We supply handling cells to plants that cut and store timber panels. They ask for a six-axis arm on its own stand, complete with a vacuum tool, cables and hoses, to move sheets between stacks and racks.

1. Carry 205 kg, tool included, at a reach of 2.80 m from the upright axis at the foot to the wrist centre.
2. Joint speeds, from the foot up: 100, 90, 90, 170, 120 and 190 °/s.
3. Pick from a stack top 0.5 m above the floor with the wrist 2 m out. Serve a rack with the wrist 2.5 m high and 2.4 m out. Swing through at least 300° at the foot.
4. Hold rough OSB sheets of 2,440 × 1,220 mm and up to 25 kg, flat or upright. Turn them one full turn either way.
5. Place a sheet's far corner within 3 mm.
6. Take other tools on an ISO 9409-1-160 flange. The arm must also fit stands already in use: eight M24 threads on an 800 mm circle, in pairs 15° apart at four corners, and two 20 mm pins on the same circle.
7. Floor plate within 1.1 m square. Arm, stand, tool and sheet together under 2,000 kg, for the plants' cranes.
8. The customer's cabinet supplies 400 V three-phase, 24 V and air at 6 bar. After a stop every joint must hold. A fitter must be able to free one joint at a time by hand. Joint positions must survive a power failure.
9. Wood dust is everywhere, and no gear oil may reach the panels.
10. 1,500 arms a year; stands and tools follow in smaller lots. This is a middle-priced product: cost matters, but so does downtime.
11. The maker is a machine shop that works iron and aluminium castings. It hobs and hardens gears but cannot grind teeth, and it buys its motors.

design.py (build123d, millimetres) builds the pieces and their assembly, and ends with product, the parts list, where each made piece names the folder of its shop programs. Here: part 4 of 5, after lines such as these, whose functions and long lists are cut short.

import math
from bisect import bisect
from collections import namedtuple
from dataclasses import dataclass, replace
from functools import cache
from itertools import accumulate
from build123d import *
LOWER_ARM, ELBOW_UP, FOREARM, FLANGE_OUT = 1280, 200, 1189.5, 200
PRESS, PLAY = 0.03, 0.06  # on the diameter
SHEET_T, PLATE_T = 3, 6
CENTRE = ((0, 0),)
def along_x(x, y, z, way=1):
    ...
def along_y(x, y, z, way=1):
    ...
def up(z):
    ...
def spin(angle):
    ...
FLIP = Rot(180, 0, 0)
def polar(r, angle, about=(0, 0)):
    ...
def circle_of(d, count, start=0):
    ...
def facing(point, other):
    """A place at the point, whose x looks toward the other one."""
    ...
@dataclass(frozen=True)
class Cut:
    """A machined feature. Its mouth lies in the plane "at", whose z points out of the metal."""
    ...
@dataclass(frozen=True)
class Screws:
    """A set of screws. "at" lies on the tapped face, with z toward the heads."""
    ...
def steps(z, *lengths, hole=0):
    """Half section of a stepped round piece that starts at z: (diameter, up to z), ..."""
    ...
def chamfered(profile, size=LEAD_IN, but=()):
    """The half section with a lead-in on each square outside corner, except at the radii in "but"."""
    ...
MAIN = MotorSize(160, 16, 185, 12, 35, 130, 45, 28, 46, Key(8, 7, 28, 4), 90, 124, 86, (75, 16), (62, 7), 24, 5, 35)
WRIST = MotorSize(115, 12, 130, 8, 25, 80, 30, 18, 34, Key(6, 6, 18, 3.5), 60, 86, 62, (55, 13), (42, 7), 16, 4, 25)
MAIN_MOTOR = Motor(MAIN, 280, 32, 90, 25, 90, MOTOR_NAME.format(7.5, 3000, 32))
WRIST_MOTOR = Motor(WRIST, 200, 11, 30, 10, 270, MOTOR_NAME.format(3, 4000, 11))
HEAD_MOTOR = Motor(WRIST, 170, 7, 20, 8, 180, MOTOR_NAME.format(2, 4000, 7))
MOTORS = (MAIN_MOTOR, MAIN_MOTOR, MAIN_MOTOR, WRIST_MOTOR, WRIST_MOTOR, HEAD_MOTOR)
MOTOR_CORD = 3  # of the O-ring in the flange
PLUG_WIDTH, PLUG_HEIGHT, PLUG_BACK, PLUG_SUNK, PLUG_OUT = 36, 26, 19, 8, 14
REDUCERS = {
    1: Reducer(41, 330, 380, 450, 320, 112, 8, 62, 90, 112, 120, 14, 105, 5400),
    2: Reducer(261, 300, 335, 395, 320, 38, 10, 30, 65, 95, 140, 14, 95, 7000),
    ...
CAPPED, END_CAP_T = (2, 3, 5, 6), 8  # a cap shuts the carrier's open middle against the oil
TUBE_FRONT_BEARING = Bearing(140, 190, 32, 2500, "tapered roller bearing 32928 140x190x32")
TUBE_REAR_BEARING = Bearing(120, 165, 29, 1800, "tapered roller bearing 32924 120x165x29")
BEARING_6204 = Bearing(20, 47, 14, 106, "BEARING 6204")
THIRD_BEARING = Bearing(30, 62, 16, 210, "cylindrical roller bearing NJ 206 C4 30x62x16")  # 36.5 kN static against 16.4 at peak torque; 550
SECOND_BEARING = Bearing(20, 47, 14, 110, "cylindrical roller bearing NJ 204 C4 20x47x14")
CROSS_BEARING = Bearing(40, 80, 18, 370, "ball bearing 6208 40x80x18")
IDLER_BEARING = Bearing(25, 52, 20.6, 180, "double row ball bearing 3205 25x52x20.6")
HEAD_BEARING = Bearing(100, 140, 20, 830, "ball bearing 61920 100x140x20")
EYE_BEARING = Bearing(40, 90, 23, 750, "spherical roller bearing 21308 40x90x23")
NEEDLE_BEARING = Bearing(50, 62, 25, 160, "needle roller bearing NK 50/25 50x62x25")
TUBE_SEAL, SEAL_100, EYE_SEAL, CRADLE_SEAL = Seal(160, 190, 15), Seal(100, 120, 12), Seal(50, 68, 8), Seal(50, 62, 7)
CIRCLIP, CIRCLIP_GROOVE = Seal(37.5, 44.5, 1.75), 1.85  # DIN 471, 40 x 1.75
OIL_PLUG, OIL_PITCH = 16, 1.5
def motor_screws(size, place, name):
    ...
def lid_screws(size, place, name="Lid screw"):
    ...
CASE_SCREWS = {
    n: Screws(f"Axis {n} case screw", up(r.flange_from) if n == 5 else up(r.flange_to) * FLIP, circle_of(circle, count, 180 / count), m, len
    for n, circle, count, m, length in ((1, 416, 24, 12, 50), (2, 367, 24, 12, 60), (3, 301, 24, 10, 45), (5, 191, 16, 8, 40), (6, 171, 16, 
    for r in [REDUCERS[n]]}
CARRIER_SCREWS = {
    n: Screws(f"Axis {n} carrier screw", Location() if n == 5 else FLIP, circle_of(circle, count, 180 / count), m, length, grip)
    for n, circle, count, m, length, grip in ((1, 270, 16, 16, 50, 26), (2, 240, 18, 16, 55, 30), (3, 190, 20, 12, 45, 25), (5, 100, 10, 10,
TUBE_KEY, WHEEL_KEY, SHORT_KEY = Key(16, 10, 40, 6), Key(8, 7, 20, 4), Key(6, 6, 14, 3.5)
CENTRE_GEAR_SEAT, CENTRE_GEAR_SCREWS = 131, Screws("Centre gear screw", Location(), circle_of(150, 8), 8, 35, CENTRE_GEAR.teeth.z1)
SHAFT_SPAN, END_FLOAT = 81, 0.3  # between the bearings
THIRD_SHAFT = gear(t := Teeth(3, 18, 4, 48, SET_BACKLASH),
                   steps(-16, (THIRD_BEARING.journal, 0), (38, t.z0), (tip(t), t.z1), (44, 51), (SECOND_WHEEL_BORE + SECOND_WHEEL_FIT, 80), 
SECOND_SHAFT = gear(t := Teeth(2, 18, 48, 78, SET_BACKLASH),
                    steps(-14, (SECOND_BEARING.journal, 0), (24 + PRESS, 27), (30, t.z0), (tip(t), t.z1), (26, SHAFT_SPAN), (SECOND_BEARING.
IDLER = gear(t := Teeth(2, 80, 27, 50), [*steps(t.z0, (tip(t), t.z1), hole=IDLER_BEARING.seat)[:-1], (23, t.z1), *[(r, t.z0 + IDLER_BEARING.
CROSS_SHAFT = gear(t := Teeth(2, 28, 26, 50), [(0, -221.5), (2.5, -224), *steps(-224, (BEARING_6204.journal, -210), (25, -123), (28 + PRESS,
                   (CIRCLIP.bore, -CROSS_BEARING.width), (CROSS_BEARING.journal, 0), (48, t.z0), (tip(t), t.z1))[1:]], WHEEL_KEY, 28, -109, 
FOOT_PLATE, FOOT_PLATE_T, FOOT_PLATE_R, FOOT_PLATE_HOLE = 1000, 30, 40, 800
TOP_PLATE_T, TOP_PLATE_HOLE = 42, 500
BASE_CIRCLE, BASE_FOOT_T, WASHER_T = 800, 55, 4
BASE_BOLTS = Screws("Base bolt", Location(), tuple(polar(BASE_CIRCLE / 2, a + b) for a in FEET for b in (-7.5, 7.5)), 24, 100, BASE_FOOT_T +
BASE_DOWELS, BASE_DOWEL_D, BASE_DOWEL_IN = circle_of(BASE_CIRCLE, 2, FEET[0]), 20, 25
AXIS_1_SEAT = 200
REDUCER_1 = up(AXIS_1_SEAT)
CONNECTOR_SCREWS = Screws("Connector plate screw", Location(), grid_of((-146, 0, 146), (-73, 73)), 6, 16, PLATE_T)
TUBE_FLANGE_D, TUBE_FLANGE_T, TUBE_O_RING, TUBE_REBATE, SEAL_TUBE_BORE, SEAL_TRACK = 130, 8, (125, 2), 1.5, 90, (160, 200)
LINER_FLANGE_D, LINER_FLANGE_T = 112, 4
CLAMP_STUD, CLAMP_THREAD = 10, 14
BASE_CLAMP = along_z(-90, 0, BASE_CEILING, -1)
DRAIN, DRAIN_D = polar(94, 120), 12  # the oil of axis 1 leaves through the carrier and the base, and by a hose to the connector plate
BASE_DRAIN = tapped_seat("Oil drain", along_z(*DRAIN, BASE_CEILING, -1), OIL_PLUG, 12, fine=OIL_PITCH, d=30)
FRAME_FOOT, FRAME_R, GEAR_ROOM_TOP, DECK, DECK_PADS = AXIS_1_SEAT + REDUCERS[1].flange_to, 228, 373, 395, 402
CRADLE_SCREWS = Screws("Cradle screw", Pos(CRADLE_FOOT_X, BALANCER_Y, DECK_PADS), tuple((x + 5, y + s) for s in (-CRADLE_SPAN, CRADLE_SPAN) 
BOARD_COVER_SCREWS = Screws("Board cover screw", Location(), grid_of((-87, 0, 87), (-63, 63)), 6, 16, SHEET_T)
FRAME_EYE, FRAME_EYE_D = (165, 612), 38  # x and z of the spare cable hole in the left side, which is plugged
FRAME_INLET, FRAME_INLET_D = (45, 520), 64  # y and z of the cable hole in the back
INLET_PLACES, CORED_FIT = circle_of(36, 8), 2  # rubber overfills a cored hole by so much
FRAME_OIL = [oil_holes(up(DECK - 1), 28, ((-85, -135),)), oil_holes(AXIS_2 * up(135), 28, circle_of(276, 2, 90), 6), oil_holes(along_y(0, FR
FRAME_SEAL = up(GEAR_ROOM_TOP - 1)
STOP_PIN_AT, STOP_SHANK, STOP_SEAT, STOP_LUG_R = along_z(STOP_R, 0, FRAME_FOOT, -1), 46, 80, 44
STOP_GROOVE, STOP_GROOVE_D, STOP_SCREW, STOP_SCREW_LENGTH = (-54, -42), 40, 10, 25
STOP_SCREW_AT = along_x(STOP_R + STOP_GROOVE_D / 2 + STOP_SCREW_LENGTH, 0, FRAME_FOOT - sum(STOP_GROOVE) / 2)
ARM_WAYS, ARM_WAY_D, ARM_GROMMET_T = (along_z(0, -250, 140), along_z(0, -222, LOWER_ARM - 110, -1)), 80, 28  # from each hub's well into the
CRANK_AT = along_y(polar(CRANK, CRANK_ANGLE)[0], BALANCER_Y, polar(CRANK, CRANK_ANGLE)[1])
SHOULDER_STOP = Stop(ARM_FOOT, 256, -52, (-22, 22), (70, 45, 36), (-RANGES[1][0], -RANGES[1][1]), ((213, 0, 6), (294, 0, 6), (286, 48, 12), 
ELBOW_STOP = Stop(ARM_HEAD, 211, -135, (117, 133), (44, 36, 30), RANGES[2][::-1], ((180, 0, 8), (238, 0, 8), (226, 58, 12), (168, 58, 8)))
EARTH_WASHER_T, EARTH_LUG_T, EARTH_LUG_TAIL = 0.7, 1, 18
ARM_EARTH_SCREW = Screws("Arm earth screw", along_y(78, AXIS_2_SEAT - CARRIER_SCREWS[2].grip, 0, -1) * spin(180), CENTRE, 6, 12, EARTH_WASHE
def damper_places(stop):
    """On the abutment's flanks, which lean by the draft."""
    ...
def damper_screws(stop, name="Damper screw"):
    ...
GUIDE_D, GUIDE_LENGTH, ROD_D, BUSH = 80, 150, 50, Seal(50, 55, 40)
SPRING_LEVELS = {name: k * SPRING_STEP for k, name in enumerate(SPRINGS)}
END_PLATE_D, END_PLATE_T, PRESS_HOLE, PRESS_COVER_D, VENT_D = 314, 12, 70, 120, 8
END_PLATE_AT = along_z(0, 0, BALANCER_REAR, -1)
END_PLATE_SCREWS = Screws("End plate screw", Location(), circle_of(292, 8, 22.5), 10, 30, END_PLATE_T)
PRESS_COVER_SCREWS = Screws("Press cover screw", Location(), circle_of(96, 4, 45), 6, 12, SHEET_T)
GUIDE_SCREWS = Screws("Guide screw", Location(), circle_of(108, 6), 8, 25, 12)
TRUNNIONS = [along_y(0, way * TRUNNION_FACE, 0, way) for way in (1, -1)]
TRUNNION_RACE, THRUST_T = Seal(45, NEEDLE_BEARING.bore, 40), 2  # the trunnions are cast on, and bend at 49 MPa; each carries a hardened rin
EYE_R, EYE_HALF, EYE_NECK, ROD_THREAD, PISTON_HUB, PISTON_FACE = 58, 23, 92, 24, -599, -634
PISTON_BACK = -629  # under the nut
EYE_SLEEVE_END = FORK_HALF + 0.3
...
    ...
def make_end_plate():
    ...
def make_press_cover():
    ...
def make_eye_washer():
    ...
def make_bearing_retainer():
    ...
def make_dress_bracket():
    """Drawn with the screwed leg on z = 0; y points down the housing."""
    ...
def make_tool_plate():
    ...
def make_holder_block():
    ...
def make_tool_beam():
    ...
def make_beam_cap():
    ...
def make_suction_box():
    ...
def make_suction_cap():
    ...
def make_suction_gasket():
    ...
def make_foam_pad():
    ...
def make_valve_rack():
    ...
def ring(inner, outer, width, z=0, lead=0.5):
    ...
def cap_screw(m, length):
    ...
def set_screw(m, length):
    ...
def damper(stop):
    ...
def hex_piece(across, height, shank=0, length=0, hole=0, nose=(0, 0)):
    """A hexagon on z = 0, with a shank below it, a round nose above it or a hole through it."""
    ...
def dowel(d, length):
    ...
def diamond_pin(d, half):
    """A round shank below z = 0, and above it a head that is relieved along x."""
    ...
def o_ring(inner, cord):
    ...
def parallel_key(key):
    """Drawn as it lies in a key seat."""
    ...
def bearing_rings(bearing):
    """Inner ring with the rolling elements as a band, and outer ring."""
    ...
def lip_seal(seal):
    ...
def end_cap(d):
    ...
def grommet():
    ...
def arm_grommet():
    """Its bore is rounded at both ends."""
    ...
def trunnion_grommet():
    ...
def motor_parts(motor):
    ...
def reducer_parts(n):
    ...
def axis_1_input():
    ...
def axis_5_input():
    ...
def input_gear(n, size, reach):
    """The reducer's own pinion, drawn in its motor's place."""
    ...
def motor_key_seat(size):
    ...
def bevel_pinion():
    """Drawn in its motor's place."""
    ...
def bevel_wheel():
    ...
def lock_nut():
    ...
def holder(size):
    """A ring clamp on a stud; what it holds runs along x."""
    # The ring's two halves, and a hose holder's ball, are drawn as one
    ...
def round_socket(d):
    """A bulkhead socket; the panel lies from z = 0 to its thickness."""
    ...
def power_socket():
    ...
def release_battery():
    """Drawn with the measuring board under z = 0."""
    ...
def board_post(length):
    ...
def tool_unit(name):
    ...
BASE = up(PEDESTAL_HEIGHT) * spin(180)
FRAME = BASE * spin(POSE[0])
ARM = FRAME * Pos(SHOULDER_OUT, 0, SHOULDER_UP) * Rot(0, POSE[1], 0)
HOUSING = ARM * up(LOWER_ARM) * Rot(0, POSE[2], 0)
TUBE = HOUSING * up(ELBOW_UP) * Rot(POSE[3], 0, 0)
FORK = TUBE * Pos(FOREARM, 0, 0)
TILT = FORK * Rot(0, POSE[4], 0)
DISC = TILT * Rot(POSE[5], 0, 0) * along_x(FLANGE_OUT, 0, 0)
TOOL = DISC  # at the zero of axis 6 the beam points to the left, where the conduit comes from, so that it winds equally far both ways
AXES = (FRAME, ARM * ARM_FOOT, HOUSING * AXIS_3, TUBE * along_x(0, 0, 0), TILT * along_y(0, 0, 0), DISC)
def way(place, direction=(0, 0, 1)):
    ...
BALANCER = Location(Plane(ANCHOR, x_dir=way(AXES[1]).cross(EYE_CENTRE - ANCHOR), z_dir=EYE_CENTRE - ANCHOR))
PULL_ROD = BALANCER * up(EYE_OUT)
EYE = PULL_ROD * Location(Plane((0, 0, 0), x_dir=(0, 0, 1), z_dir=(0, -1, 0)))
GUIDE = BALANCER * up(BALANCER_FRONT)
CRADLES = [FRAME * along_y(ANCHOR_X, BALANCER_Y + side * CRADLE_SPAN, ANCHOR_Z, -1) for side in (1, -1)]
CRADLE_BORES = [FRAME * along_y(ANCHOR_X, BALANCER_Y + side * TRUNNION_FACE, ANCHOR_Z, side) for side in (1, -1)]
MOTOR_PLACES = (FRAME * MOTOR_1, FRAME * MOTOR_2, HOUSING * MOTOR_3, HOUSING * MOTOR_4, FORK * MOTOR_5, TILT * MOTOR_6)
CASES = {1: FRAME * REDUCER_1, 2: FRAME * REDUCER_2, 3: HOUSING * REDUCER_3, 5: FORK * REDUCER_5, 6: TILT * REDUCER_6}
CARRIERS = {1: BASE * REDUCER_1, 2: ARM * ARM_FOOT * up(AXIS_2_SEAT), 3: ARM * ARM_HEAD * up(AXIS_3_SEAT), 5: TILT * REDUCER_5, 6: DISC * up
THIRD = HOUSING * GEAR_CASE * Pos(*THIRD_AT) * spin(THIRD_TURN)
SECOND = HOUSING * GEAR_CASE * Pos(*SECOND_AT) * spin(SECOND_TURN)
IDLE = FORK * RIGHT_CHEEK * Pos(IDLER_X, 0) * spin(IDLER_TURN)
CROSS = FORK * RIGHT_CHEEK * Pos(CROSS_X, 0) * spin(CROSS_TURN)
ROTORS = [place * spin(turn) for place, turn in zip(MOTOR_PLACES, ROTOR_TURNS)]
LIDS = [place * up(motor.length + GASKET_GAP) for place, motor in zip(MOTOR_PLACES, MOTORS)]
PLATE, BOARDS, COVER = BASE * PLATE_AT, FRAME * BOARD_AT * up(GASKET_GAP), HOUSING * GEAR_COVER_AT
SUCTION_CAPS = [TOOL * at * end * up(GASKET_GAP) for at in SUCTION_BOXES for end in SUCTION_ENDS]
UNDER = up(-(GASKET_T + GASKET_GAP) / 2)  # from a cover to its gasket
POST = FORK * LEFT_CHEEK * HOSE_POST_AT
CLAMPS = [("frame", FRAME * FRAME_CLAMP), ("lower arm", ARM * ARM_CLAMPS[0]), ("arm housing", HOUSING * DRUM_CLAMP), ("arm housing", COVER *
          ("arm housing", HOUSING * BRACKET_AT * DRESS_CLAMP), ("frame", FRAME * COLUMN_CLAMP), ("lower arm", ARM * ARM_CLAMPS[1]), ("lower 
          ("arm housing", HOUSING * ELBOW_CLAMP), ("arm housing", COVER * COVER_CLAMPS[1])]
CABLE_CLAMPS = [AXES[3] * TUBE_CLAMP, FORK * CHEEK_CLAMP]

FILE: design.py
DAMPERS = {name: [ARM * place for place in damper_places(stop)] for name, stop in (("Damper", SHOULDER_STOP), ("Elbow damper", ELBOW_STOP))}
EARTH_LUGS = [PLATE * EARTH_LUG, ARM * ARM_EARTH_SCREW.at]
HOLDERS = [FORK * WRIST_HOLDER, POST * up(HOSE_POST_H), TOOL * HOLDER_BLOCK_AT * up(HOLDER_BLOCK[2])]
OIL_PLUGS = [(body, link * place) for body, link, cuts in (("frame", FRAME, FRAME_OIL[0]), ("frame", FRAME, FRAME_OIL[1]), ("arm housing", HOUSING, HOUSING_OIL), ("arm housing", COVER, GEAR_COVER_OIL),
                                                           ("wrist", FORK * RIGHT_CHEEK, WRIST_OIL), ("head", TILT, HEAD_OIL[0]), ("head", TILT, HEAD_OIL[1]), ("frame", FRAME, FRAME_OIL[2]))
             for place in cuts[1].places()]
COUPLINGS = [HOUSING * BRACKET_AT * Pos(*point, DRESS_REACH - PLATE_T) for point in DRESS_HOLES]
SOCKET_NUTS = [place * FLIP for place in [PLATE * Pos(*point) for point, _ in ROUND_SOCKETS.values()] + COUPLINGS]
BEAM_PINS = TOOL * up(BEAM_TOP - BEAM_DOWEL_IN + COVER_DOWEL_IN)
DOWELS = [COVER * Pos(*COVER_DOWELS[1]), FORK * WRIST_BACK * Pos(*WRIST_DOWEL[0]), BEAM_PINS * Pos(*BEAM_DOWELS[1])]
DIAMOND_PINS = [COVER * facing(*COVER_DOWELS), BEAM_PINS * facing(*BEAM_DOWELS)]
REAR_BEARING = AXES[3] * up(CASE_FLOOR + TUBE_REAR_BEARING.width) * FLIP
CROSS_END_BEARING = CROSS * FLIP * up(CHEEK + CROSS_END)
COUNTERSHAFTS = {"Third shaft": (THIRD, THIRD_SEAT, THIRD_BEARING), "Second shaft": (SECOND, SECOND_SEAT, SECOND_BEARING)}
LINKS = ("base", "frame", "lower arm", "arm housing", "wrist", "head", "tool")
MOTOR_LINKS = ("frame", "frame", "arm housing", "arm housing", "wrist", "head")
CARRIER_LINKS = {1: "base", 2: "lower arm", 3: "lower arm", 5: "head", 6: "tool"}

# Every set of screws: its body, and the places at which the set stands
SCREW_SETS = {screws.name: (body, screws, places) for body, screws, places in (
    ("base", BASE_BOLTS, [BASE]), ("base", CONNECTOR_SCREWS, [PLATE]), ("base", POWER_SCREWS, [PLATE]), ("base", EARTH_SCREW, [PLATE]),
    *[(MOTOR_LINKS[n - 1], CASE_SCREWS[n], [CASES[n]]) for n in REDUCERS], *[(CARRIER_LINKS[n], CARRIER_SCREWS[n], [CARRIERS[n]]) for n in REDUCERS],
    *[(MOTOR_LINKS[k], motor_screws(MOTORS[k].size, Location(), f"Motor {k + 1} screw"), [MOTOR_PLACES[k]]) for k in range(6)],
    *[(MOTOR_LINKS[k], lid_screws(MOTORS[k].size, Location(), f"Lid {k + 1} screw"), [LIDS[k]]) for k in range(6)],
    ("centre gear", CENTRE_GEAR_SCREWS, [CASES[1] * up(CENTRE_GEAR_SEAT)]), ("frame", CRADLE_SCREWS, [FRAME]), ("frame", BOARD_COVER_SCREWS, [BOARDS]),
    ("frame", Screws("Measuring board screw", FLIP * up(MEASURING_POST), MEASURING_POSTS, 3, 6, BOARD_T), [BOARDS]),
    ("frame", RELEASE_SCREWS, [BOARDS * RELEASE_AT]),
    ("frame", Screws("Brake board screw", FLIP * up(BRAKE_POST), BRAKE_POSTS, 3, 6, BOARD_T), [BOARDS]),
    ("frame", GUARD_SCREWS, [BOARDS * up(SHEET_T)]), ("lower arm", ARM_EARTH_SCREW, [ARM]),
    ("lower arm", damper_screws(SHOULDER_STOP, "Shoulder damper screw"), DAMPERS["Damper"]), ("lower arm", damper_screws(ELBOW_STOP, "Elbow damper screw"), DAMPERS["Elbow damper"]),
    ("lower arm", EYE_SCREW, [ARM * CRANK_AT]), ("balancer", END_PLATE_SCREWS, [BALANCER * END_PLATE_AT]),
    ("balancer", PRESS_COVER_SCREWS, [BALANCER * END_PLATE_AT * up(END_PLATE_T)]), ("balancer", GUIDE_SCREWS, [GUIDE]),
    ("arm housing", GEAR_COVER_SCREWS, [COVER]), ("arm housing", BRACKET_SCREWS, [HOUSING * BRACKET_AT]),
    ("wrist", WRIST_SCREWS, [AXES[3]]), ("wrist", CABLE_GUIDE_SCREWS, [AXES[3]]), ("wrist", RETAINER_SCREWS, [FORK * RIGHT_CHEEK * Pos(CROSS_X, 0)]), ("wrist", IDLER_SCREW, [FORK]),
    ("wrist", RIGHT_COVER_SCREWS, [FORK * RIGHT_CHEEK]), ("wrist", LEFT_COVER_SCREWS, [FORK * LEFT_CHEEK]), ("head", TRUNNION_SCREWS, [TILT * TRUNNION_AT]),
    ("tool", TOOL_SCREWS, [TOOL]), ("tool", BEAM_SCREWS, [TOOL]), ("tool", RACK_SCREWS, [TOOL]), ("tool", BEAM_CAP_SCREWS, [TOOL * at for at in BEAM_ENDS]),
    ("tool", SUCTION_SCREWS, [TOOL * at * side for at in SUCTION_BOXES for side in SUCTION_SIDES]), ("tool", SUCTION_CAP_SCREWS, SUCTION_CAPS), ("tool", HOLDER_BLOCK_SCREWS, [TOOL * HOLDER_BLOCK_AT]),
    *[("tool", unit.screws, [TOOL * at for at in unit.places]) for unit in UNITS.values()])}
SLOT_NUTS = [place * screws.at * Pos(*point, -T_LIP) for name in ("Beam screw", "Rack screw", "Suction box screw", "Ejector screw", "Junction box screw", "Fieldbus module screw", "Holder block screw")
             for _, screws, places in [SCREW_SETS[name]] for place in places for point in screws.points]
SLOT_NUT_THREAD = Cut("Screw", "tap", Location(), 8, 7.5)


@cache
def slot_nut():
    with BuildPart() as part:
        extrude(Plane.YZ * outline([(-9.5, 0), (-9.5, -2.3), (-4.6, -7.2), (4.6, -7.2), (9.5, -2.3), (9.5, 0)]), 9, both=True)
        machine(SLOT_NUT_THREAD)
    return part.part


def screwed(name):
    _, screws, places = SCREW_SETS[name]
    piece = hex_piece(36, 15, screws.m, screws.length) if screws.m == 24 else cap_screw(screws.m, screws.length)
    return [place * head * piece for place in places for head in screws.heads()]


def motor_copies(motor, part):
    parts = motor_parts(motor)
    places = [place for place, kind in zip(ROTORS if part == "rotor" else MOTOR_PLACES, MOTORS) if kind is motor]
    return [place * at * parts[part] for place in places for at in (parts["bearings"] if part == "bearing" else [Location()])]


def oil_cap(n):
    return CARRIERS[n] * up(END_CAP_T + 1) * FLIP * end_cap(REDUCERS[n].hole)


def sleeve_places(name):
    return [HOUSING * GEAR_CASE * Pos(*COUNTERSHAFTS[name][1]) * end for end in (Rot(0, 180, 0), up(SHAFT_SPAN + END_FLOAT))]


def countershaft_rings(name, outer):
    shaft, _, bearing = COUNTERSHAFTS[name]
    return [shaft * end * bearing_rings(bearing)[outer] for end in (FLIP, up(SHAFT_SPAN + END_FLOAT * outer))]


def main_bearings(n):
    return [CASES[n] * at * reducer_parts(n)["bearing"] for at in reducer_parts(n)["bearings"]]


# ---------------------------------------------------------------- cable ways: a station is a body and a place whose x is the way of the cable

def station(body, link, point, heading, side=(0, 0, 1)):
    heading = Vector(heading).normalized()
    return body, link * Location(Plane(point, x_dir=heading, z_dir=Vector(side) - heading * heading.dot(Vector(side))))


def held(body, place, size=HARNESS_CLAMP, shift=0):
    return body, place * up(size.height) * Rot(0, -size.swivel, 0) * Pos(shift, 0, 0)


def strand(stations, offset=(0, 0)):
    """One cable of a bundle; it keeps its side of the bundle from station to station."""
    points, side = [], way(stations[0][1], (0, *offset))
    for (_, before), (body, place) in zip(stations[:1] + stations, stations):
        old, new = way(before, (1, 0, 0)), way(place, (1, 0, 0))
        side -= (old + new) * (side.dot(new) / max(1 + old.dot(new), 0.01))
        points.append([body, place.position + side, new])
    return points


def via(body, link, at, heading):
    return [body, (link * Pos(at)).position, way(link, heading).normalized()]


def motor_plug(k, side):
    """Inside the wrist, the outlet of motor 5's connector is turned to the rear."""
    size, length = MOTORS[k][:2]
    x, z = size.side / 2 + PLUG_OUT, length - PLUG_BACK
    if k == 4:
        return via("wrist", MOTOR_PLACES[k], (x - 8, side * 7, z + PLUG_HEIGHT / 2 - 1), (0, 0, -1))
    return via(MOTOR_LINKS[k], MOTOR_PLACES[k], (x, side * 7, z), (-1, 0, 0))


def cable(d, through, finish="black rubber"):
    return {"d": d, "finish": finish, "through": through}


TRUNK = {name: polar(16.5, angle) for name, angle in (("signal", 0), ("brakes", 30), ("motor 2", 68), ("motor 1", 116), ("Tool socket", 162), ("Air inlet", 206),
                                                      ("motor 4", 243), ("motor 5", 273), ("motor 6", 303), ("earth", 331))} | {"motor 3": (0, 0)}
COLUMN_BUNDLE = dict(zip(("motor 2", "motor 1", "Tool socket", "Air inlet"), circle_of(19, 4, -30)))


def up_the_base(name, socket, depth):
    """From behind a socket on the connector plate, through the trunk clamp, to the top of the cable tube."""
    x, y = TRUNK[name]
    return [via("base", PLATE, (*socket, -depth), (0, 0, -1)), via(*held("base", BASE * BASE_CLAMP, TRUNK_CLAMP), (0, -y, x), (1, 0, 0)),
            via("base", BASE, (x, y, AXIS_1_SEAT), (0, 0, 1)), via("frame", FRAME, (x, y, DECK + 20), (0, 0, 1))]


def up_the_column(name, socket, depth):
    return [*up_the_base(name, socket, depth), via(*held(*CLAMPS[6]), (0, *COLUMN_BUNDLE[name]), (1, 0, 0))]


BUNDLE = dict(zip(((3, 1), (3, -1), (4, 1), (4, -1), (5, 1), (5, -1), (2, -1), "earth"), circle_of(24, 8))) | {(2, 1): (0, 0)}  # (motor, power 1 or signal -1)
# The harness lies still inside the lower arm, in two clamps and two grommets. It leaves by the hubs' wells, and twists in a free loop about each joint
TO_THE_ARM = [held(*CLAMPS[0]), station("frame", FRAME, (230, -440, 500), (1, -0.3, 0.8)), station("lower arm", ARM, (0, -390, -10), (0, 1, 0.5))]
ARM_GROMMETS = [station("lower arm", ARM, (at * up(ARM_GROMMET_T / 2)).position, (0, 0, 1), (0, 1, 0)) for at in ARM_WAYS]
ELBOW_LOOP = [station("lower arm", ARM, (0, -330, LOWER_ARM), (0, -1, 0.3)), station("arm housing", HOUSING, (135, -410, 135), (1, 0, 1), (0, 1, 0)),  # it crosses where the lower arm never comes
              station("arm housing", HOUSING, (235, -250, 245), (0, 1, 0.2)), station("arm housing", HOUSING, (120, -100, 315), (-1, 0.4, 0.2)), held(*CLAMPS[9])]
UP_THE_ARM = [*TO_THE_ARM, ARM_GROMMETS[0], held(*CLAMPS[1]), held(*CLAMPS[7]), ARM_GROMMETS[1], *ELBOW_LOOP,
              station("arm housing", HOUSING, (-235, -118, 358), (-1, -0.3, 0)), station("arm housing", HOUSING, (-350, -125, 352), (-1, 0, -0.25)), held(*CLAMPS[10])]
THROUGH_THE_TUBE = [station("arm housing", HOUSING, (-455, -70, 175), (-0.4, 1, -0.1)), station("arm housing", HOUSING, (TUBE_END - 26, 0, ELBOW_UP), (1, 0, 0))]
UNDER_THE_CASE = [station("arm housing", HOUSING, (-407, -65, 135), (0, 1, -0.7)), held(*CLAMPS[3]), station("arm housing", HOUSING, (-375, 80, -20), (0.7, 0, -1), (0, 1, 0)),
                  station("arm housing", HOUSING, (-250, 58, -100), (1, -0.2, 0)), held(*CLAMPS[2])]


def to_motor(k, side):
    """The way of a motor's power (side 1) or signal cable (side -1) from the clamp on the frame."""
    z = side * 7
    tube, cheek = (held("wrist", place, CABLE_CLAMP) for place in CABLE_CLAMPS)
    ends = {2: [via("arm housing", HOUSING, (-135, 130, 20 + z), (-0.2, 1, 0)), via("arm housing", HOUSING, (-160, 215, 10 + z), (0, 1, -0.1))],
            3: [via("arm housing", HOUSING, (-112 - z, 85, 55), (0.25, 0.6, 1)), via("arm housing", HOUSING, (-68, 150, 135 - z), (0.7, 1, 0.6))],
            4: [via(*tube, (0, side * 4.2, 4), (1, 0, 0))],
            5: [via(*tube, (0, side * 4.2, -4), (1, 0, 0)), via("wrist", FORK, (-525, 66, -4 * z), (1, 0.1, 0)), via("wrist", FORK, (WRIST_WINDOW_X + 8, 130, -z), (1, 0.9, 0)),
                via(*cheek, (0, side * 4.2, 0), (1, 0, 0)), via("wrist", FORK, (-110, 162, 45 - z), (1, 0, 0.3)), via("head", TILT, (0, 135, -z), (0, -1, 0)),
                via("head", TILT, (0, 100, -z), (0, -1, 0)), via("head", TILT, (-26, 74.5, -z), (-1, 0, 0)), via("head", TILT, (-78, 74.5, -z), (-1, 0, 0)),
                via("head", TILT, (z - 114, 72, -45), (0, -0.1, -1)), via("head", TILT, (z - 92, 38 - z, -112), (0.4, -1, -0.1))]}
    return strand(UP_THE_ARM + (THROUGH_THE_TUBE if k > 3 else UNDER_THE_CASE), BUNDLE[k, side]) + ends[k] + [motor_plug(k, side)]


RESOLVER_PLUGS, BOARD_SUPPLY_PLUG, BRAKE_PLUG = ((-44, -38), (-18, -38), (8, -38), (34, -38), (-44, 38), (-18, 38), (8, 38)), (38, 38), (0, -27)


def out_of_the_column(plug, n):
    """From a plug on the measuring board out through the hole in the frame's back."""
    y, z = (a + b for a, b in zip(FRAME_INLET, INLET_PLACES[n]))
    return [via("frame", BOARDS * FLIP, (*plug, MEASURING_POST + BOARD_T), (0, 0, 1)), via("frame", FRAME, (85, y, z), (-1, 0, 0)), via("frame", FRAME, (55, y, z), (-1, 0, 0))]


def backward(points):
    return [[body, at, -heading] for body, at, heading in points[::-1]]


def harness():
    pins = [(POWER_SOCKET.position.X + x, POWER_SOCKET.position.Y) for x in (-45, -30, -15, 0, 12, 24, 40)]
    earth = [via(body, place, (0, -EARTH_LUG_TAIL, EARTH_LUG_T), (0, 0, -1)) for body, place in zip(("base", "lower arm"), EARTH_LUGS)]
    earth_pins = [(POWER_SOCKET.position.X + x, POWER_SOCKET.position.Y - 11) for x in (-52, 52)]
    return [cable(13, [*up_the_column("motor 1", pins[0], POWER_BACK), motor_plug(0, 1)]),
            cable(13, [*up_the_column("motor 2", pins[1], POWER_BACK), via("frame", FRAME, (25, 120, 720), (0, 1, 0.7)), via("frame", FRAME, (120, 350, 785), (0.5, 1, 0)), motor_plug(1, 1)]),
            *[cable(13 if k == 2 else 8, [*up_the_base(name, pins[k], POWER_BACK), via("frame", FRAME, (TRUNK[name][0] - 45, -110, 475 + TRUNK[name][1]), (-0.3, -1, -0.1)), *to_motor(k, 1)])
              for k in range(2, 6) for name in [f"motor {k + 1}"]],
            cable(8, [*up_the_base("brakes", pins[6], POWER_BACK), *[via("frame", FRAME, (x, *FRAME_INLET), (1, 0, 0)) for x in (55, 85)], via("frame", BOARDS, (-20, -60, -80), (0.3, 0, 1)),
                      via("frame", BOARDS, (*BRAKE_PLUG, -BRAKE_POST - BOARD_T), (0, 1, 0.4))]),
            cable(8, [*up_the_base("signal", ROUND_SOCKETS["Signal socket"][0], 22), *backward(out_of_the_column(BOARD_SUPPLY_PLUG, 6))]),
            cable(6, [*out_of_the_column(RESOLVER_PLUGS[0], 2), via("frame", FRAME, (8, 62, 610), (0, 0, 1)), via("frame", FRAME, (6, 30, 668), (-0.4, -1, 0.2)), motor_plug(0, -1)]),
            cable(6, [*out_of_the_column(RESOLVER_PLUGS[1], 1), via("frame", FRAME, (20, 70, 580), (0, 0.2, 1)), via("frame", FRAME, (130, 350, 772), (0.4, 1, 0)), motor_plug(1, -1)]),
            *[cable(6, [*out_of_the_column(RESOLVER_PLUGS[k], n), via("frame", FRAME, (20, -30, 478 + 7 * k), (-0.4, -1, -0.3)), *to_motor(k, -1)]) for k, n in ((2, 5), (3, 4), (4, 3), (5, 0))],
            cable(4, [via("base", PLATE, (*earth_pins[0], -POWER_BACK), (0, 0, -1)), via("base", PLATE, (-100, 4, -34), (0.3, -1, 0)), earth[0]], "green plastic"),
            cable(4, [*up_the_base("earth", earth_pins[1], POWER_BACK), via("frame", FRAME, (-28, -110, 468), (-0.3, -1, -0.1)), *strand(TO_THE_ARM, BUNDLE["earth"]), earth[1]], "green plastic"),
            cable(14, [via("base", BASE * BASE_DRAIN[1].at, (0, 0, 20), (0, 0, 1)), via("base", BASE, (-150, 100, 80), (-1, 0.1, 0)), via("base", PLATE, (*ROUND_SOCKETS["Oil drain"][0], -22), (0, 0, 1))])]


# The wear rings are clamped on the conduit and on nothing else. They hang with its loop, which tilts with the head while the tool turns under it
PROTECTORS = [station("head", TILT, at, heading) for at, heading in (((15, 640, 580), (0.6, -0.3, 0.85)), ((75, 545, 695), (0.2, -0.9, 0.55)), ((110, 400, 725), (0.2, -0.95, -0.15)))]
HOSE_TIES = [station("arm housing", HOUSING, (135, 185, 20), (-0.3, 0, 1), (0, 1, 0)), station("arm housing", HOUSING, (70, 640, -420), (-0.65, 0, 1), (0, 1, 0))]


def dress_pack():
    # The second blue hose is a spare. Both have a loop on the right, which axis 4 winds up; the supply has one on the left, which hangs clear of the gear case as axis 3 turns
    # The conduit's loop comes back over the beam to the holder beside the flange, and winds round the head as axis 6 turns. The holders' balls let it roll, and the last grips it and its lines
    blue, wrist, loop, end = "#3d7fc4 plastic", held("wrist", HOLDERS[0], HOSE_HOLDER, -30), held("wrist", HOLDERS[1], HOSE_HOLDER), held("tool", HOLDERS[2], HOSE_HOLDER, -HOSE_HOLDER.width / 2)
    gland = TOOL * UNITS["Junction box"].places[0] * HOSE_GLAND
    behind = [station("frame", FRAME, (-70, 10, 770), (-1, 0, 0.8), (0, 1, 0)), station("frame", FRAME, (-190, -20, 900), (0.3, -0.3, 1), (0, 1, 0)),
              station("lower arm", ARM, (-250, -130, 310), (0.3, -0.2, 1), (0, 1, 0)), held(*CLAMPS[8]), station("lower arm", ARM, (-160, -60, 760), (0.2, 1, -0.1)),
              station("lower arm", ARM, (290, 410, 600), (0.6, 1, 0.6)), HOSE_TIES[1], station("arm housing", HOUSING, (-10, 510, -250), (0.4, -1, 0.15))]
    over = [station("arm housing", HOUSING, (215, 190, -230), (0.5, 0, 1), (0, 1, 0)), HOSE_TIES[0], held(*CLAMPS[4]), station("arm housing", HOUSING, (190, -190, 365), (0.5, -1, -0.1)),
            station("arm housing", HOUSING, (290, -510, 240), (0.4, 0, -1)), station("wrist", TUBE, (410, 75, -125), (1, 0.9, 0.3)), wrist]
    under = [held(*CLAMPS[5]), station("arm housing", HOUSING, (-50, 165, -203), (-1, 0, 0)), station("arm housing", HOUSING, (-170, 230, -190), (-1, 0.7, 0.6)), station("arm housing", HOUSING, (-190, 350, -60), (1, 0.3, 0.3)),
             station("arm housing", HOUSING, (100, 345, -25), (1, -0.2, 0.1)), station("wrist", TUBE, (370, 150, 70), (1, 0, -0.7)), wrist]
    to_the_box = [(end[0], end[1] * spin(180)), station("tool", TOOL, (130, 25, 10), (-0.2, 1, 0.1)), station("tool", TOOL, (190, 105, 5), (1, 0.1, -0.2)), station("tool", TOOL, (440, 40, -35), (1, -0.2, -0.2)),
                  *[("tool", gland * along_x(0, 0, z) * spin(-90)) for z in (0, -18)]]

    def coupling(n, z):
        return via("arm housing", COUPLINGS[n], (0, 0, z), (0, 0, -1))

    return [*[cable(12, [*up_the_column(name, ROUND_SOCKETS[name][0], 22), *strand(behind, offset), coupling(n, PLATE_T + 45), coupling(n, PLATE_T + 10)], finish)
              for n, name, offset, finish in ((0, "Tool socket", (0, 6), "#27405f plastic"), (1, "Air inlet", (0, -6), blue))],
            cable(12, [coupling(0, -10), *strand(under, (12, 0))]),
            *[cable(12, [coupling(n, -10), *strand(over, (0, side))], blue) for n, side in ((1, 6), (2, -6))],
            cable(DRESS_HOSE, [*strand([wrist, loop, *PROTECTORS]), *backward(strand([end]))]),
            *[cable(12, strand(to_the_box, offset), finish) for offset, finish in zip(circle_of(14, 3), ("black rubber", blue, blue))]]


def tool_lines():
    def loop(d, finish, start, leave, *on):
        return cable(d, [via("tool", TOOL, at, heading) for at, heading in zip((start, *on[::2]), (leave, *on[1::2]))], finish)

    blue, black = "#3d7fc4 plastic", "black rubber"
    return [loop(10, blue, (620, 35, 20), (0, 1, 0), (450, 100, 10), (-1, 0, 0), (263, 165, 25), (-1, 0, 0)),
            loop(10, "light grey plastic", (220, 208, 25), (0, 1, 0), (330, 300, 20), (1, 0, 0), (600, 220, 20), (1, 0, 0)),
            # Each ejector has two hoses: one valve draws the vacuum, the other blows the sheet off behind the check valve
            *[loop(8, blue, (860, y, z), (1, 0, 0), (905, (y + end) / 2, z), (0, -1, 0), (955, end, z + 5), (1, 0, 0)) for y, end in ((150, -40), (190, 40)) for z in (26, 8)],
            loop(14, black, (1180, 71, 30), (0, 1, 0), (1160, 185, 105), (0, 0, 1), (1140, 126, 177), (0, -1, 0), (1140, 112, 177), (0, -1, 0)),
            loop(14, black, (1000, -40, 2), (0, 0, -1), (940, 120, -20), (0, 0.5, 1), (800, 190, 150), (-1, 0, 0.2), (600, 112, 177), (0, -1, 0)),
            loop(6, black, (580, -20, 30), (-1, 0, 0), (520, -20, 30), (-1, 0, 0)),
            loop(6, black, (480, 25, 35), (0, 1, 0), (600, 160, 35), (1, 0, 0)),
            loop(5, black, (500, -65, 35), (0, -1, 0), (560, -100, -20), (1, 0, -0.6), (800, -60, -35), (1, 0, 0), (955, -60, 15), (1, 0, 0)),
            loop(5, black, (468, -65, 35), (0, -1, 0), (550, -108, -26), (1, 0, -0.6), (800, -40, -38), (1, 0.4, 0), (955, 20, 8), (1, 0, 0))]


if __name__ == "__main__":
    main_lid, wrist_lid, cradle_bracket = make_main_motor_lid(), make_wrist_motor_lid(), make_cradle_bracket()
    third_sleeve, second_sleeve, trunnion_race = make_third_shaft_sleeve(), make_second_shaft_sleeve(), ring(*TRUNNION_RACE)
    beam_cap, suction_box, suction_cap, foam_pad = make_beam_cap(), make_suction_box(), make_suction_cap(), make_foam_pad()
    main_gasket, wrist_gasket, suction_gasket = make_main_lid_gasket(), make_wrist_lid_gasket(), make_suction_gasket()
    base_washer, thrust_washer, socket_nut = ring(25, 44, WASHER_T, lead=0), ring(50.3, 90, THRUST_T - 0.1, 0.1, 0), hex_piece(32, 5, hole=SOCKET_THREAD)
    needle_bearing, guide_bush = ring(NEEDLE_BEARING.bore, NEEDLE_BEARING.outer, NEEDLE_BEARING.width), ring(BUSH.bore, BUSH.outer + 2 * PRESS, BUSH.width)
    shoulder_damper, elbow_damper, way_grommet, protector, hose_tie = damper(SHOULDER_STOP), damper(ELBOW_STOP), arm_grommet(), ring(*PROTECTOR, lead=5), ring(*HOSE_TIE)
    button_cap, earth_washer, earth_lug = turned_piece(BUTTON_CAP), ring(6.4, 11, EARTH_WASHER_T, lead=0), plate(belt(((0, 0, 6), (0, -EARTH_LUG_TAIL, 3))), EARTH_LUG_T, EARTH_SCREW)

    assembly = Compound(children=[
        Location() * make_pedestal_foot(),  # Pedestal foot-1
        up(FOOT_PLATE_T) * make_pedestal_shell(),  # Pedestal shell-1
        BASE * up(-TOP_PLATE_T) * make_pedestal_top(),  # Pedestal top-1
        BASE * Pos(*BASE_DOWELS[1], -BASE_DOWEL_IN) * dowel(BASE_DOWEL_D, 2 * BASE_DOWEL_IN),  # Guide pin-1
        BASE * facing(*BASE_DOWELS) * diamond_pin(BASE_DOWEL_D, BASE_DOWEL_IN),  # Diamond guide pin-1
        BASE * make_base(),  # Base-1
        *[BASE * Pos(*point, BASE_FOOT_T) * base_washer for point in BASE_BOLTS.points],  # Base washer
        PLATE * make_connector_plate(),  # Connector plate-1
        PLATE * POWER_SCREWS.at * power_socket(),  # Power socket-1
        PLATE * Pos(*ROUND_SOCKETS["Signal socket"][0]) * round_socket(ROUND_SOCKETS["Signal socket"][1]),  # Signal socket-1
        PLATE * Pos(*ROUND_SOCKETS["Tool socket"][0]) * round_socket(ROUND_SOCKETS["Tool socket"][1]),  # Tool socket-1
        PLATE * Pos(*ROUND_SOCKETS["Air inlet"][0]) * round_socket(ROUND_SOCKETS["Air inlet"][1]),  # Air inlet-1
        PLATE * Pos(*ROUND_SOCKETS["Oil drain"][0]) * round_socket(ROUND_SOCKETS["Oil drain"][1]),  # Oil drain-1
        *[place * socket_nut for place in SOCKET_NUTS],  # Socket nut
        *[place * earth_washer for place in (PLATE * EARTH_SCREW.at, *(lug * up(EARTH_LUG_T) for lug in EARTH_LUGS))],  # Earth washer
        *[place * earth_lug for place in EARTH_LUGS],  # Earth lug
        PLATE * EARTH_LUG * up(EARTH_LUG_T + EARTH_SCREW.grip) * hex_piece(10, 5.2, hole=EARTH_SCREW.m),  # Earth nut-1
        BASE * BASE_CLAMP * holder(TRUNK_CLAMP),  # Trunk clamp-1
        BASE * BASE_DRAIN[1].at * hex_piece(22, 8, OIL_PLUG, 9, DRAIN_D, (20, 14)),  # Drain fitting-1
        BASE * up(AXIS_1_SEAT - TUBE_FLANGE_T - LINER_FLANGE_T) * make_cable_tube(),  # Cable tube-1
        BASE * REDUCER_1 * make_seal_tube(),  # Seal tube-1
        BASE * up(AXIS_1_SEAT - TUBE_REBATE / 2) * o_ring(*TUBE_O_RING),  # Cable tube O-ring-1
        CASES[1] * reducer_parts(1)["case"],  # Axis 1 reducer case-1
        CARRIERS[1] * reducer_parts(1)["carrier"],  # Axis 1 reducer carrier-1
        *main_bearings(1),  # Axis 1 main bearing
        CASES[1] * up(REDUCERS[1].front) * reducer_parts(1)["seal"],  # Axis 1 reducer seal-1
        CASES[1] * axis_1_input(),  # Axis 1 reducer input-1
        CASES[2] * reducer_parts(2)["case"],  # Axis 2 reducer case-1
        CARRIERS[2] * reducer_parts(2)["carrier"],  # Axis 2 reducer carrier-1
        *main_bearings(2),  # Axis 2 main bearing
        CASES[2] * up(REDUCERS[2].front) * reducer_parts(2)["seal"],  # Axis 2 reducer seal-1
        oil_cap(2),  # Axis 2 oil cap-1
        ROTORS[1] * input_gear(2, MAIN, 90),  # Axis 2 reducer input-1
        CASES[3] * reducer_parts(3)["case"],  # Axis 3 reducer case-1
        CARRIERS[3] * reducer_parts(3)["carrier"],  # Axis 3 reducer carrier-1
        *main_bearings(3),  # Axis 3 main bearing
        CASES[3] * up(REDUCERS[3].front) * reducer_parts(3)["seal"],  # Axis 3 reducer seal-1
        oil_cap(3),  # Axis 3 oil cap-1
        ROTORS[2] * input_gear(3, MAIN, 80),  # Axis 3 reducer input-1
        CASES[5] * reducer_parts(5)["case"],  # Axis 5 reducer case-1
        CARRIERS[5] * reducer_parts(5)["carrier"],  # Axis 5 reducer carrier-1
        *main_bearings(5),  # Axis 5 main bearing
        CASES[5] * up(REDUCERS[5].front) * reducer_parts(5)["seal"],  # Axis 5 reducer seal-1
        oil_cap(5),  # Axis 5 oil cap-1
        CASES[5] * axis_5_input(),  # Axis 5 reducer input-1
        CASES[6] * reducer_parts(6)["case"],  # Axis 6 reducer case-1
        CARRIERS[6] * reducer_parts(6)["carrier"],  # Axis 6 reducer carrier-1
        *main_bearings(6),  # Axis 6 main bearing
        CASES[6] * up(REDUCERS[6].front) * reducer_parts(6)["seal"],  # Axis 6 reducer seal-1
        oil_cap(6),  # Axis 6 oil cap-1

        ROTORS[5] * input_gear(6, WRIST, 58),  # Axis 6 reducer input-1
        *motor_copies(MAIN_MOTOR, "stator"),  # Main motor stator
        *motor_copies(MAIN_MOTOR, "rotor"),  # Main motor rotor
        *motor_copies(MAIN_MOTOR, "bearing"),  # Main motor bearing
        *motor_copies(MAIN_MOTOR, "seal"),  # Main motor seal
        *motor_copies(MAIN_MOTOR, "brake"),  # Main motor brake
        *motor_copies(MAIN_MOTOR, "resolver"),  # Main motor resolver
        *motor_copies(MAIN_MOTOR, "socket"),  # Main motor socket
        *motor_copies(MAIN_MOTOR, "connector"),  # Main motor connector
        *motor_copies(WRIST_MOTOR, "stator"),  # Wrist motor stator
        *motor_copies(WRIST_MOTOR, "rotor"),  # Wrist motor rotor
        *motor_copies(WRIST_MOTOR, "bearing"),  # Wrist motor bearing
        *motor_copies(WRIST_MOTOR, "seal"),  # Wrist motor seal
        *motor_copies(WRIST_MOTOR, "brake"),  # Wrist motor brake
        *motor_copies(WRIST_MOTOR, "resolver"),  # Wrist motor resolver
        *motor_copies(WRIST_MOTOR, "socket"),  # Wrist motor socket
        *motor_copies(WRIST_MOTOR, "connector"),  # Wrist motor connector
        *motor_copies(HEAD_MOTOR, "stator"),  # Head motor stator
        *motor_copies(HEAD_MOTOR, "rotor"),  # Head motor rotor
        *motor_copies(HEAD_MOTOR, "bearing"),  # Head motor bearing
        *motor_copies(HEAD_MOTOR, "seal"),  # Head motor seal
        *motor_copies(HEAD_MOTOR, "brake"),  # Head motor brake
        *motor_copies(HEAD_MOTOR, "resolver"),  # Head motor resolver
        *motor_copies(HEAD_MOTOR, "socket"),  # Head motor socket
        *motor_copies(HEAD_MOTOR, "connector"),  # Head motor connector
        *[place * main_lid for place in LIDS[:3]],  # Main motor lid
        *[place * UNDER * main_gasket for place in LIDS[:3]],  # Main lid gasket
        *[place * up(0.4 * MOTOR_CORD) * o_ring(MAIN.spigot + 6, MOTOR_CORD) for place in MOTOR_PLACES[:3]],  # Main motor O-ring
        *[place * motor_key_seat(MAIN).at * parallel_key(MAIN.key) for place in ROTORS[:3]],  # Main pinion key
        *[place * wrist_lid for place in LIDS[3:]],  # Wrist motor lid
        *[place * UNDER * wrist_gasket for place in LIDS[3:]],  # Wrist lid gasket
        *[place * up(0.4 * MOTOR_CORD) * o_ring(WRIST.spigot + 6, MOTOR_CORD) for place in MOTOR_PLACES[3:]],  # Wrist motor O-ring
        *[place * motor_key_seat(WRIST).at * parallel_key(WRIST.key) for place in ROTORS[3:]],  # Wrist pinion key
        CASES[1] * up(CENTRE_GEAR_SEAT) * make_centre_gear(),  # Centre gear-1
        ROTORS[0] * make_axis_1_pinion(),  # Axis 1 pinion-1
        FRAME * make_frame(),  # Frame-1
        FRAME * STOP_PIN_AT * make_stop_pin(),  # Stop pin-1
        FRAME * STOP_SCREW_AT * set_screw(STOP_SCREW, STOP_SCREW_LENGTH),  # Stop pin screw-1
        FRAME * along_x(62, *FRAME_INLET, -1) * grommet(),  # Column grommet-1
        FRAME * along_y(FRAME_EYE[0], 157, FRAME_EYE[1]) * turned_piece(chamfered(steps(0, (FRAME_EYE_D + CORED_FIT, 20)), 1.5)),  # Column plug-1
        *[place * lip_seal(SEAL_100) for place in (FRAME * FRAME_SEAL * up(SEAL_100.width) * FLIP, COVER * up(SEAL_100.width + 2) * FLIP, FORK * along_y(0, GAP + 2, 0))],  # Lip seal
        BOARDS * make_board_cover(),  # Board cover-1
        BOARDS * up(SHEET_T) * make_button_guard(),  # Button guard-1
        BOARDS * UNDER * make_board_gasket(),  # Board gasket-1
        BOARDS * FLIP * up(MEASURING_POST) * make_measuring_board(),  # Measuring board-1
        BOARDS * RELEASE_AT * release_battery(),  # Release battery-1
        BOARDS * up(-BRAKE_POST - BOARD_T) * make_brake_board(),  # Brake board-1
        *[BOARDS * FLIP * Pos(*point) * board_post(MEASURING_POST) for point in MEASURING_POSTS],  # Long board post
        *[BOARDS * FLIP * Pos(*point) * board_post(BRAKE_POST) for point in BRAKE_POSTS],  # Short board post
        *[BOARDS * Pos(*point) * button_cap for point in BRAKE_BUTTONS],  # Button cap
        ARM * make_lower_arm(),  # Lower arm-1
        *[place * shoulder_damper for place in DAMPERS["Damper"]],  # Damper
        *[place * elbow_damper for place in DAMPERS["Elbow damper"]],  # Elbow damper
        *[ARM * at * way_grommet for at in ARM_WAYS],  # Arm grommet
        *[place * cradle_bracket for place in CRADLES],  # Cradle bracket
        *[place * thrust_washer for place in CRADLE_BORES],  # Thrust washer
        *[place * up(THRUST_T + 1) * lip_seal(CRADLE_SEAL) for place in CRADLE_BORES],  # Cradle seal
        *[place * up(14) * needle_bearing for place in CRADLE_BORES],  # Cradle bearing
        *[place * up(44) * end_cap(NEEDLE_BEARING.outer) for place in CRADLE_BORES],  # Cradle cap
        BALANCER * make_balancer_housing(),  # Balancer housing-1
        *[BALANCER * at * trunnion_race for at in TRUNNIONS],  # Trunnion race
        BALANCER * END_PLATE_AT * make_end_plate(),  # End plate-1
        BALANCER * END_PLATE_AT * up(END_PLATE_T) * make_press_cover(),  # Press cover-1
        GUIDE * make_guide_sleeve(),  # Guide sleeve-1
        *[GUIDE * up(z) * guide_bush for z in (-GUIDE_LENGTH, GUIDE_SCREWS.grip - BUSH.width)],  # Guide bush
        PULL_ROD * up(PISTON_FACE + SPRING_LEVELS["Outer spring"]) * make_outer_spring(),  # Outer spring-1
        PULL_ROD * up(PISTON_FACE + SPRING_LEVELS["Middle spring"]) * make_middle_spring(),  # Middle spring-1
        PULL_ROD * up(PISTON_FACE + SPRING_LEVELS["Inner spring"]) * make_inner_spring(),  # Inner spring-1
        PULL_ROD * up(PISTON_FACE + SPRING_LEVELS["Core spring"]) * make_core_spring(),  # Core spring-1
        PULL_ROD * make_piston_rod(),  # Piston rod-1
        PULL_ROD * make_piston(),  # Piston-1
        PULL_ROD * up(PISTON_BACK) * FLIP * hex_piece(36, 24, hole=ROD_THREAD),  # Piston nut-1
        EYE * make_rod_eye(),  # Rod eye-1
        EYE * make_eye_cover(),  # Eye cover-1
        EYE * up(17) * o_ring(85, 3),  # Eye O-ring-1
        *[EYE * side * up(EYE_HALF - 0.5) * FLIP * lip_seal(EYE_SEAL) for side in (Location(), FLIP)],  # Eye seal
        EYE * up(-EYE_BEARING.width / 2) * bearing_rings(EYE_BEARING)[0],  # Eye bearing inner-1
        EYE * up(-EYE_BEARING.width / 2) * bearing_rings(EYE_BEARING)[1],  # Eye bearing outer-1
        ARM * CRANK_AT * make_eye_shaft(),  # Eye shaft-1
        ARM * CRANK_AT * make_eye_sleeve(),  # Eye sleeve-1
        ARM * CRANK_AT * up(EYE_SLEEVE_END) * make_eye_washer(),  # Eye washer-1
        HOUSING * make_arm_housing(),  # Arm housing-1
        COVER * make_gear_cover(),  # Gear cover-1
        *[place * up(-COVER_DOWEL_IN) * dowel(COVER_DOWEL_D, 2 * COVER_DOWEL_IN) for place in DOWELS],  # Dowel
        *[place * diamond_pin(COVER_DOWEL_D, COVER_DOWEL_IN) for place in DIAMOND_PINS],  # Diamond pin
        AXES[3] * make_arm_tube(),  # Arm tube-1
        AXES[3] * up(FRONT_BEARING_X) * bearing_rings(TUBE_FRONT_BEARING)[0],  # Tube front bearing inner-1
        AXES[3] * up(FRONT_BEARING_X) * bearing_rings(TUBE_FRONT_BEARING)[1],  # Tube front bearing outer-1
        REAR_BEARING * bearing_rings(TUBE_REAR_BEARING)[0],  # Tube rear bearing inner-1
        REAR_BEARING * bearing_rings(TUBE_REAR_BEARING)[1],  # Tube rear bearing outer-1
        AXES[3] * up(HOUSING_FRONT) * FLIP * lip_seal(TUBE_SEAL),  # Tube seal-1
        *[AXES[3] * cut.at * parallel_key(TUBE_KEY) for cut in TUBE_KEY_SEATS],  # Tube key
        AXES[3] * up(CASE_FLOOR) * FLIP * make_tube_wheel(),  # Tube wheel-1
        AXES[3] * up(WHEEL_BACK) * FLIP * lock_nut(),  # Lock nut-1
        AXES[3] * up(TUBE_END - CABLE_GUIDE_SCREWS.grip) * make_cable_guide(),  # Cable guide-1
        THIRD * make_third_shaft(),  # Third shaft-1
        THIRD * make_second_wheel(),  # Second wheel-1
        SECOND * make_second_shaft(),  # Second shaft-1
        SECOND * make_first_wheel(),  # First wheel-1
        ROTORS[3] * make_axis_4_pinion(),  # Axis 4 pinion-1
        *[place * gear_cuts(shaft)[0].at * parallel_key(WHEEL_KEY) for place, shaft in ((THIRD, THIRD_SHAFT), (SECOND, SECOND_SHAFT), (CROSS, CROSS_SHAFT))],  # Wheel key
        *[place * third_sleeve for place in sleeve_places("Third shaft")],  # Third shaft sleeve
        *countershaft_rings("Third shaft", False),  # Third shaft bearing inner
        *countershaft_rings("Third shaft", True),  # Third shaft bearing outer
        *[place * second_sleeve for place in sleeve_places("Second shaft")],  # Second shaft sleeve
        *countershaft_rings("Second shaft", False),  # Second shaft bearing inner
        *countershaft_rings("Second shaft", True),  # Second shaft bearing outer
        CROSS_END_BEARING * bearing_rings(BEARING_6204)[0],  # Bearing 6204 inner-1
        CROSS_END_BEARING * bearing_rings(BEARING_6204)[1],  # Bearing 6204 outer-1
        HOUSING * BRACKET_AT * make_dress_bracket(),  # Dress bracket-1
        *[place * round_socket(DRESS_HOLE_D) for place in COUPLINGS],  # Dress coupling
        FORK * make_wrist_body(),  # Wrist body-1
        ROTORS[4] * bevel_pinion(),  # Bevel pinion-1
        CROSS * up(-CHEEK) * bevel_wheel(),  # Bevel wheel-1
        CROSS * make_cross_shaft(),  # Cross shaft-1
        CROSS * up(-CROSS_BEARING.width) * bearing_rings(CROSS_BEARING)[0],  # Cross bearing inner-1
        CROSS * up(-CROSS_BEARING.width) * bearing_rings(CROSS_BEARING)[1],  # Cross bearing outer-1
        CROSS * up(-CROSS_BEARING.width - CIRCLIP.width) * plate(disc(CIRCLIP.outer / 2) - Pos(CIRCLIP.outer / 2, 0) * oblong(20, 4, 0), CIRCLIP.width, (CIRCLIP.bore, CENTRE)),  # Circlip-1
        FORK * RIGHT_CHEEK * Pos(CROSS_X, 0) * make_bearing_retainer(),  # Bearing retainer-1
        IDLE * make_idler_stud(),  # Idler stud-1
        IDLE * make_idler(),  # Idler-1
        IDLE * up(IDLER.teeth.z0) * bearing_rings(IDLER_BEARING)[0],  # Idler bearing inner-1
        IDLE * up(IDLER.teeth.z0) * bearing_rings(IDLER_BEARING)[1],  # Idler bearing outer-1
        IDLE * up(IDLER.teeth.z0 + IDLER_BEARING.width) * ring(*IDLER_WASHER, lead=0),  # Idler washer-1
        FORK * RIGHT_CHEEK * make_tilt_wheel(),  # Tilt wheel-1
        CASES[5] * TILT_KEY_SEAT.at * parallel_key(SHORT_KEY),  # Tilt key-1
        FORK * RIGHT_CHEEK * make_wrist_gear_cover(),  # Wrist gear cover-1
        FORK * LEFT_CHEEK * make_wrist_cable_cover(),  # Wrist cable cover-1
        POST * make_hose_post(),  # Hose post-1
        TILT * make_tilting_head(),  # Tilting head-1
        TILT * TRUNNION_AT * make_head_trunnion(),  # Head trunnion-1
        FORK * LEFT_CHEEK * up(-HEAD_BEARING.width) * bearing_rings(HEAD_BEARING)[0],  # Head bearing inner-1
        FORK * LEFT_CHEEK * up(-HEAD_BEARING.width) * bearing_rings(HEAD_BEARING)[1],  # Head bearing outer-1
        DISC * make_tool_disc(),  # Tool disc-1
        *[place * hex_piece(22, 6, OIL_PLUG, 12) for _, place in OIL_PLUGS],  # Oil plug
        *[place * holder(HARNESS_CLAMP) for _, place in CLAMPS],  # Harness clamp
        *[place * holder(CABLE_CLAMP) for place in CABLE_CLAMPS],  # Cable clamp
        TILT * TRUNNION_AT * up(20) * trunnion_grommet(),  # Trunnion grommet-1
        *[place * along_x(-PROTECTOR.width / 2, 0, 0) * protector for _, place in PROTECTORS],  # Conduit protector
        *[place * along_x(-HOSE_TIE.width / 2, 0, 0) * hose_tie for _, place in HOSE_TIES],  # Hose tie
        CLAMPS[5][1] * FLIP * up(PLATE_T) * hex_piece(16, 5, hole=CLAMP_STUD),  # Clamp nut-1
        *[place * holder(HOSE_HOLDER) for place in HOLDERS],  # Hose holder
        DISC * Pos(*FLANGE_HOLES[0], -14) * dowel(FLANGE_DOWEL, 70),  # Tool dowel-1
        TOOL * make_tool_spacer(),  # Tool spacer-1
        TOOL * make_tool_plate(),  # Tool plate-1
        TOOL * make_tool_beam(),  # Tool beam-1
        *[place * slot_nut() for place in SLOT_NUTS],  # Slot nut
        *[TOOL * at * beam_cap for at in BEAM_ENDS],  # Beam cap
        *[TOOL * at * suction_box for at in SUCTION_BOXES],  # Suction box
        *[place * suction_cap for place in SUCTION_CAPS],  # Suction cap
        *[place * UNDER * suction_gasket for place in SUCTION_CAPS],  # Suction gasket
        *[TOOL * at * up(SUCTION_BOX[2]) * foam_pad for at in SUCTION_BOXES],  # Foam pad
        *[TOOL * at * VACUUM_PORT.at * hex_piece(24, 8, VACUUM_PORT.d, 7, 12, (22, 14)) for at in SUCTION_BOXES],  # Vacuum fitting
        TOOL * ON_BEAM * make_valve_rack(),  # Valve rack-1
        TOOL * HOLDER_BLOCK_AT * make_holder_block(),  # Holder block-1
        *[TOOL * at * tool_unit("Ejector") for at in UNITS["Ejector"].places],  # Ejector
        *[TOOL * at * tool_unit("Junction box") for at in UNITS["Junction box"].places],  # Junction box
        *[TOOL * at * tool_unit("Fieldbus module") for at in UNITS["Fieldbus module"].places],  # Fieldbus module
        *[TOOL * at * tool_unit("Valve terminal") for at in UNITS["Valve terminal"].places],  # Valve terminal
        *[TOOL * at * tool_unit("Air filter") for at in UNITS["Air filter"].places],  # Air filter
        TOOL * Pos(SHEET_X, 0, BEAM_UNDER + SUCTION_BOX[2] + FOAM_SQUEEZED) * plate(oblong(*SHEET[:2], 0), SHEET[2]),  # Timber sheet-1
        *screwed("Base bolt"),  # Base bolt
        *screwed("Connector plate screw"),  # Connector plate screw
        *screwed("Power socket screw"),  # Power socket screw
        *screwed("Earth screw"),  # Earth screw
        *screwed("Axis 1 case screw"),  # Axis 1 case screw
        *screwed("Axis 2 case screw"),  # Axis 2 case screw
        *screwed("Axis 3 case screw"),  # Axis 3 case screw
        *screwed("Axis 5 case screw"),  # Axis 5 case screw
        *screwed("Axis 6 case screw"),  # Axis 6 case screw
        *screwed("Axis 1 carrier screw"),  # Axis 1 carrier screw
        *screwed("Axis 2 carrier screw"),  # Axis 2 carrier screw
        *screwed("Axis 3 carrier screw"),  # Axis 3 carrier screw
        *screwed("Axis 5 carrier screw"),  # Axis 5 carrier screw
        *screwed("Axis 6 carrier screw"),  # Axis 6 carrier screw
        *screwed("Motor 1 screw"),  # Motor 1 screw
        *screwed("Motor 2 screw"),  # Motor 2 screw
        *screwed("Motor 3 screw"),  # Motor 3 screw
        *screwed("Motor 4 screw"),  # Motor 4 screw
        *screwed("Motor 5 screw"),  # Motor 5 screw
        *screwed("Motor 6 screw"),  # Motor 6 screw
        *screwed("Lid 1 screw"),  # Lid 1 screw
        *screwed("Lid 2 screw"),  # Lid 2 screw
        *screwed("Lid 3 screw"),  # Lid 3 screw
        *screwed("Lid 4 screw"),  # Lid 4 screw
        *screwed("Lid 5 screw"),  # Lid 5 screw
        *screwed("Lid 6 screw"),  # Lid 6 screw
        *screwed("Centre gear screw"),  # Centre gear screw
        *screwed("Cradle screw"),  # Cradle screw
        *screwed("Board cover screw"),  # Board cover screw
        *screwed("Measuring board screw"),  # Measuring board screw
        *screwed("Release battery screw"),  # Release battery screw
        *screwed("Brake board screw"),  # Brake board screw
        *screwed("Button guard screw"),  # Button guard screw
        *screwed("Arm earth screw"),  # Arm earth screw
        *screwed("Shoulder damper screw"),  # Shoulder damper screw
        *screwed("Elbow damper screw"),  # Elbow damper screw
        *screwed("Eye shaft screw"),  # Eye shaft screw
        *screwed("End plate screw"),  # End plate screw
        *screwed("Press cover screw"),  # Press cover screw
        *screwed("Guide screw"),  # Guide screw
        *screwed("Gear cover screw"),  # Gear cover screw
        *screwed("Dress bracket screw"),  # Dress bracket screw
        *screwed("Wrist screw"),  # Wrist screw
        *screwed("Cable guide screw"),  # Cable guide screw
        *screwed("Retainer screw"),  # Retainer screw
        *screwed("Idler screw"),  # Idler screw
        *screwed("Wrist gear cover screw"),  # Wrist gear cover screw
        *screwed("Wrist cable cover screw"),  # Wrist cable cover screw
        *screwed("Head trunnion screw"),  # Head trunnion screw
        *screwed("Tool screw"),  # Tool screw
        *screwed("Beam screw"),  # Beam screw
        *screwed("Rack screw"),  # Rack screw
        *screwed("Holder block screw"),  # Holder block screw
        *screwed("Beam cap screw"),  # Beam cap screw
        *screwed("Suction box screw"),  # Suction box screw
        *screwed("Suction cap screw"),  # Suction cap screw
        *screwed("Ejector screw"),  # Ejector screw
        *screwed("Junction box screw"),  # Junction box screw
        *screwed("Fieldbus module screw"),  # Fieldbus module screw
        *screwed("Valve terminal screw"),  # Valve terminal screw
        *screwed("Air filter screw"),  # Air filter screw
    ])

    WHITE, STEEL, ZINC, BLACK, ALUMINIUM = "#ecebee paint", "steel", "zinc steel", "black plastic", "aluminium"

    def made(material, finish, *names):
        return {name: {"folder": name.lower().replace(" ", "_"), "material": material, "finish": finish} for name in names}

    def bought(what, grams, finish=STEEL, material="steel", **more):
        return {"bought": what, "grams": round(grams, 1 if grams < 1 else None), "finish": finish, "material": material, **more}

    def rubber(what, grams):
        return bought(what, grams, "black rubber", "rubber NBR")

    def seal(size, grams):
        return rubber("radial lip seal {}x{}x{} NBR".format(*size), grams)

    def reducer_name(r):
        return f"cycloidal reducer {r.ratio}:1, {r.torque} Nm"

    def pick(name, *numbers):
        return [f"{name}-{n}" for n in numbers]

    def every(name, count=None):
        return pick(name, *range(1, 1 + (count or len(SCREW_SETS[name][1].points) * len(SCREW_SETS[name][2]))))

    def one(*names):
        return [name + "-1" for name in names]

    def rings(name, n=1):
        return [f"{name} inner-{n}", f"{name} outer-{n}"]
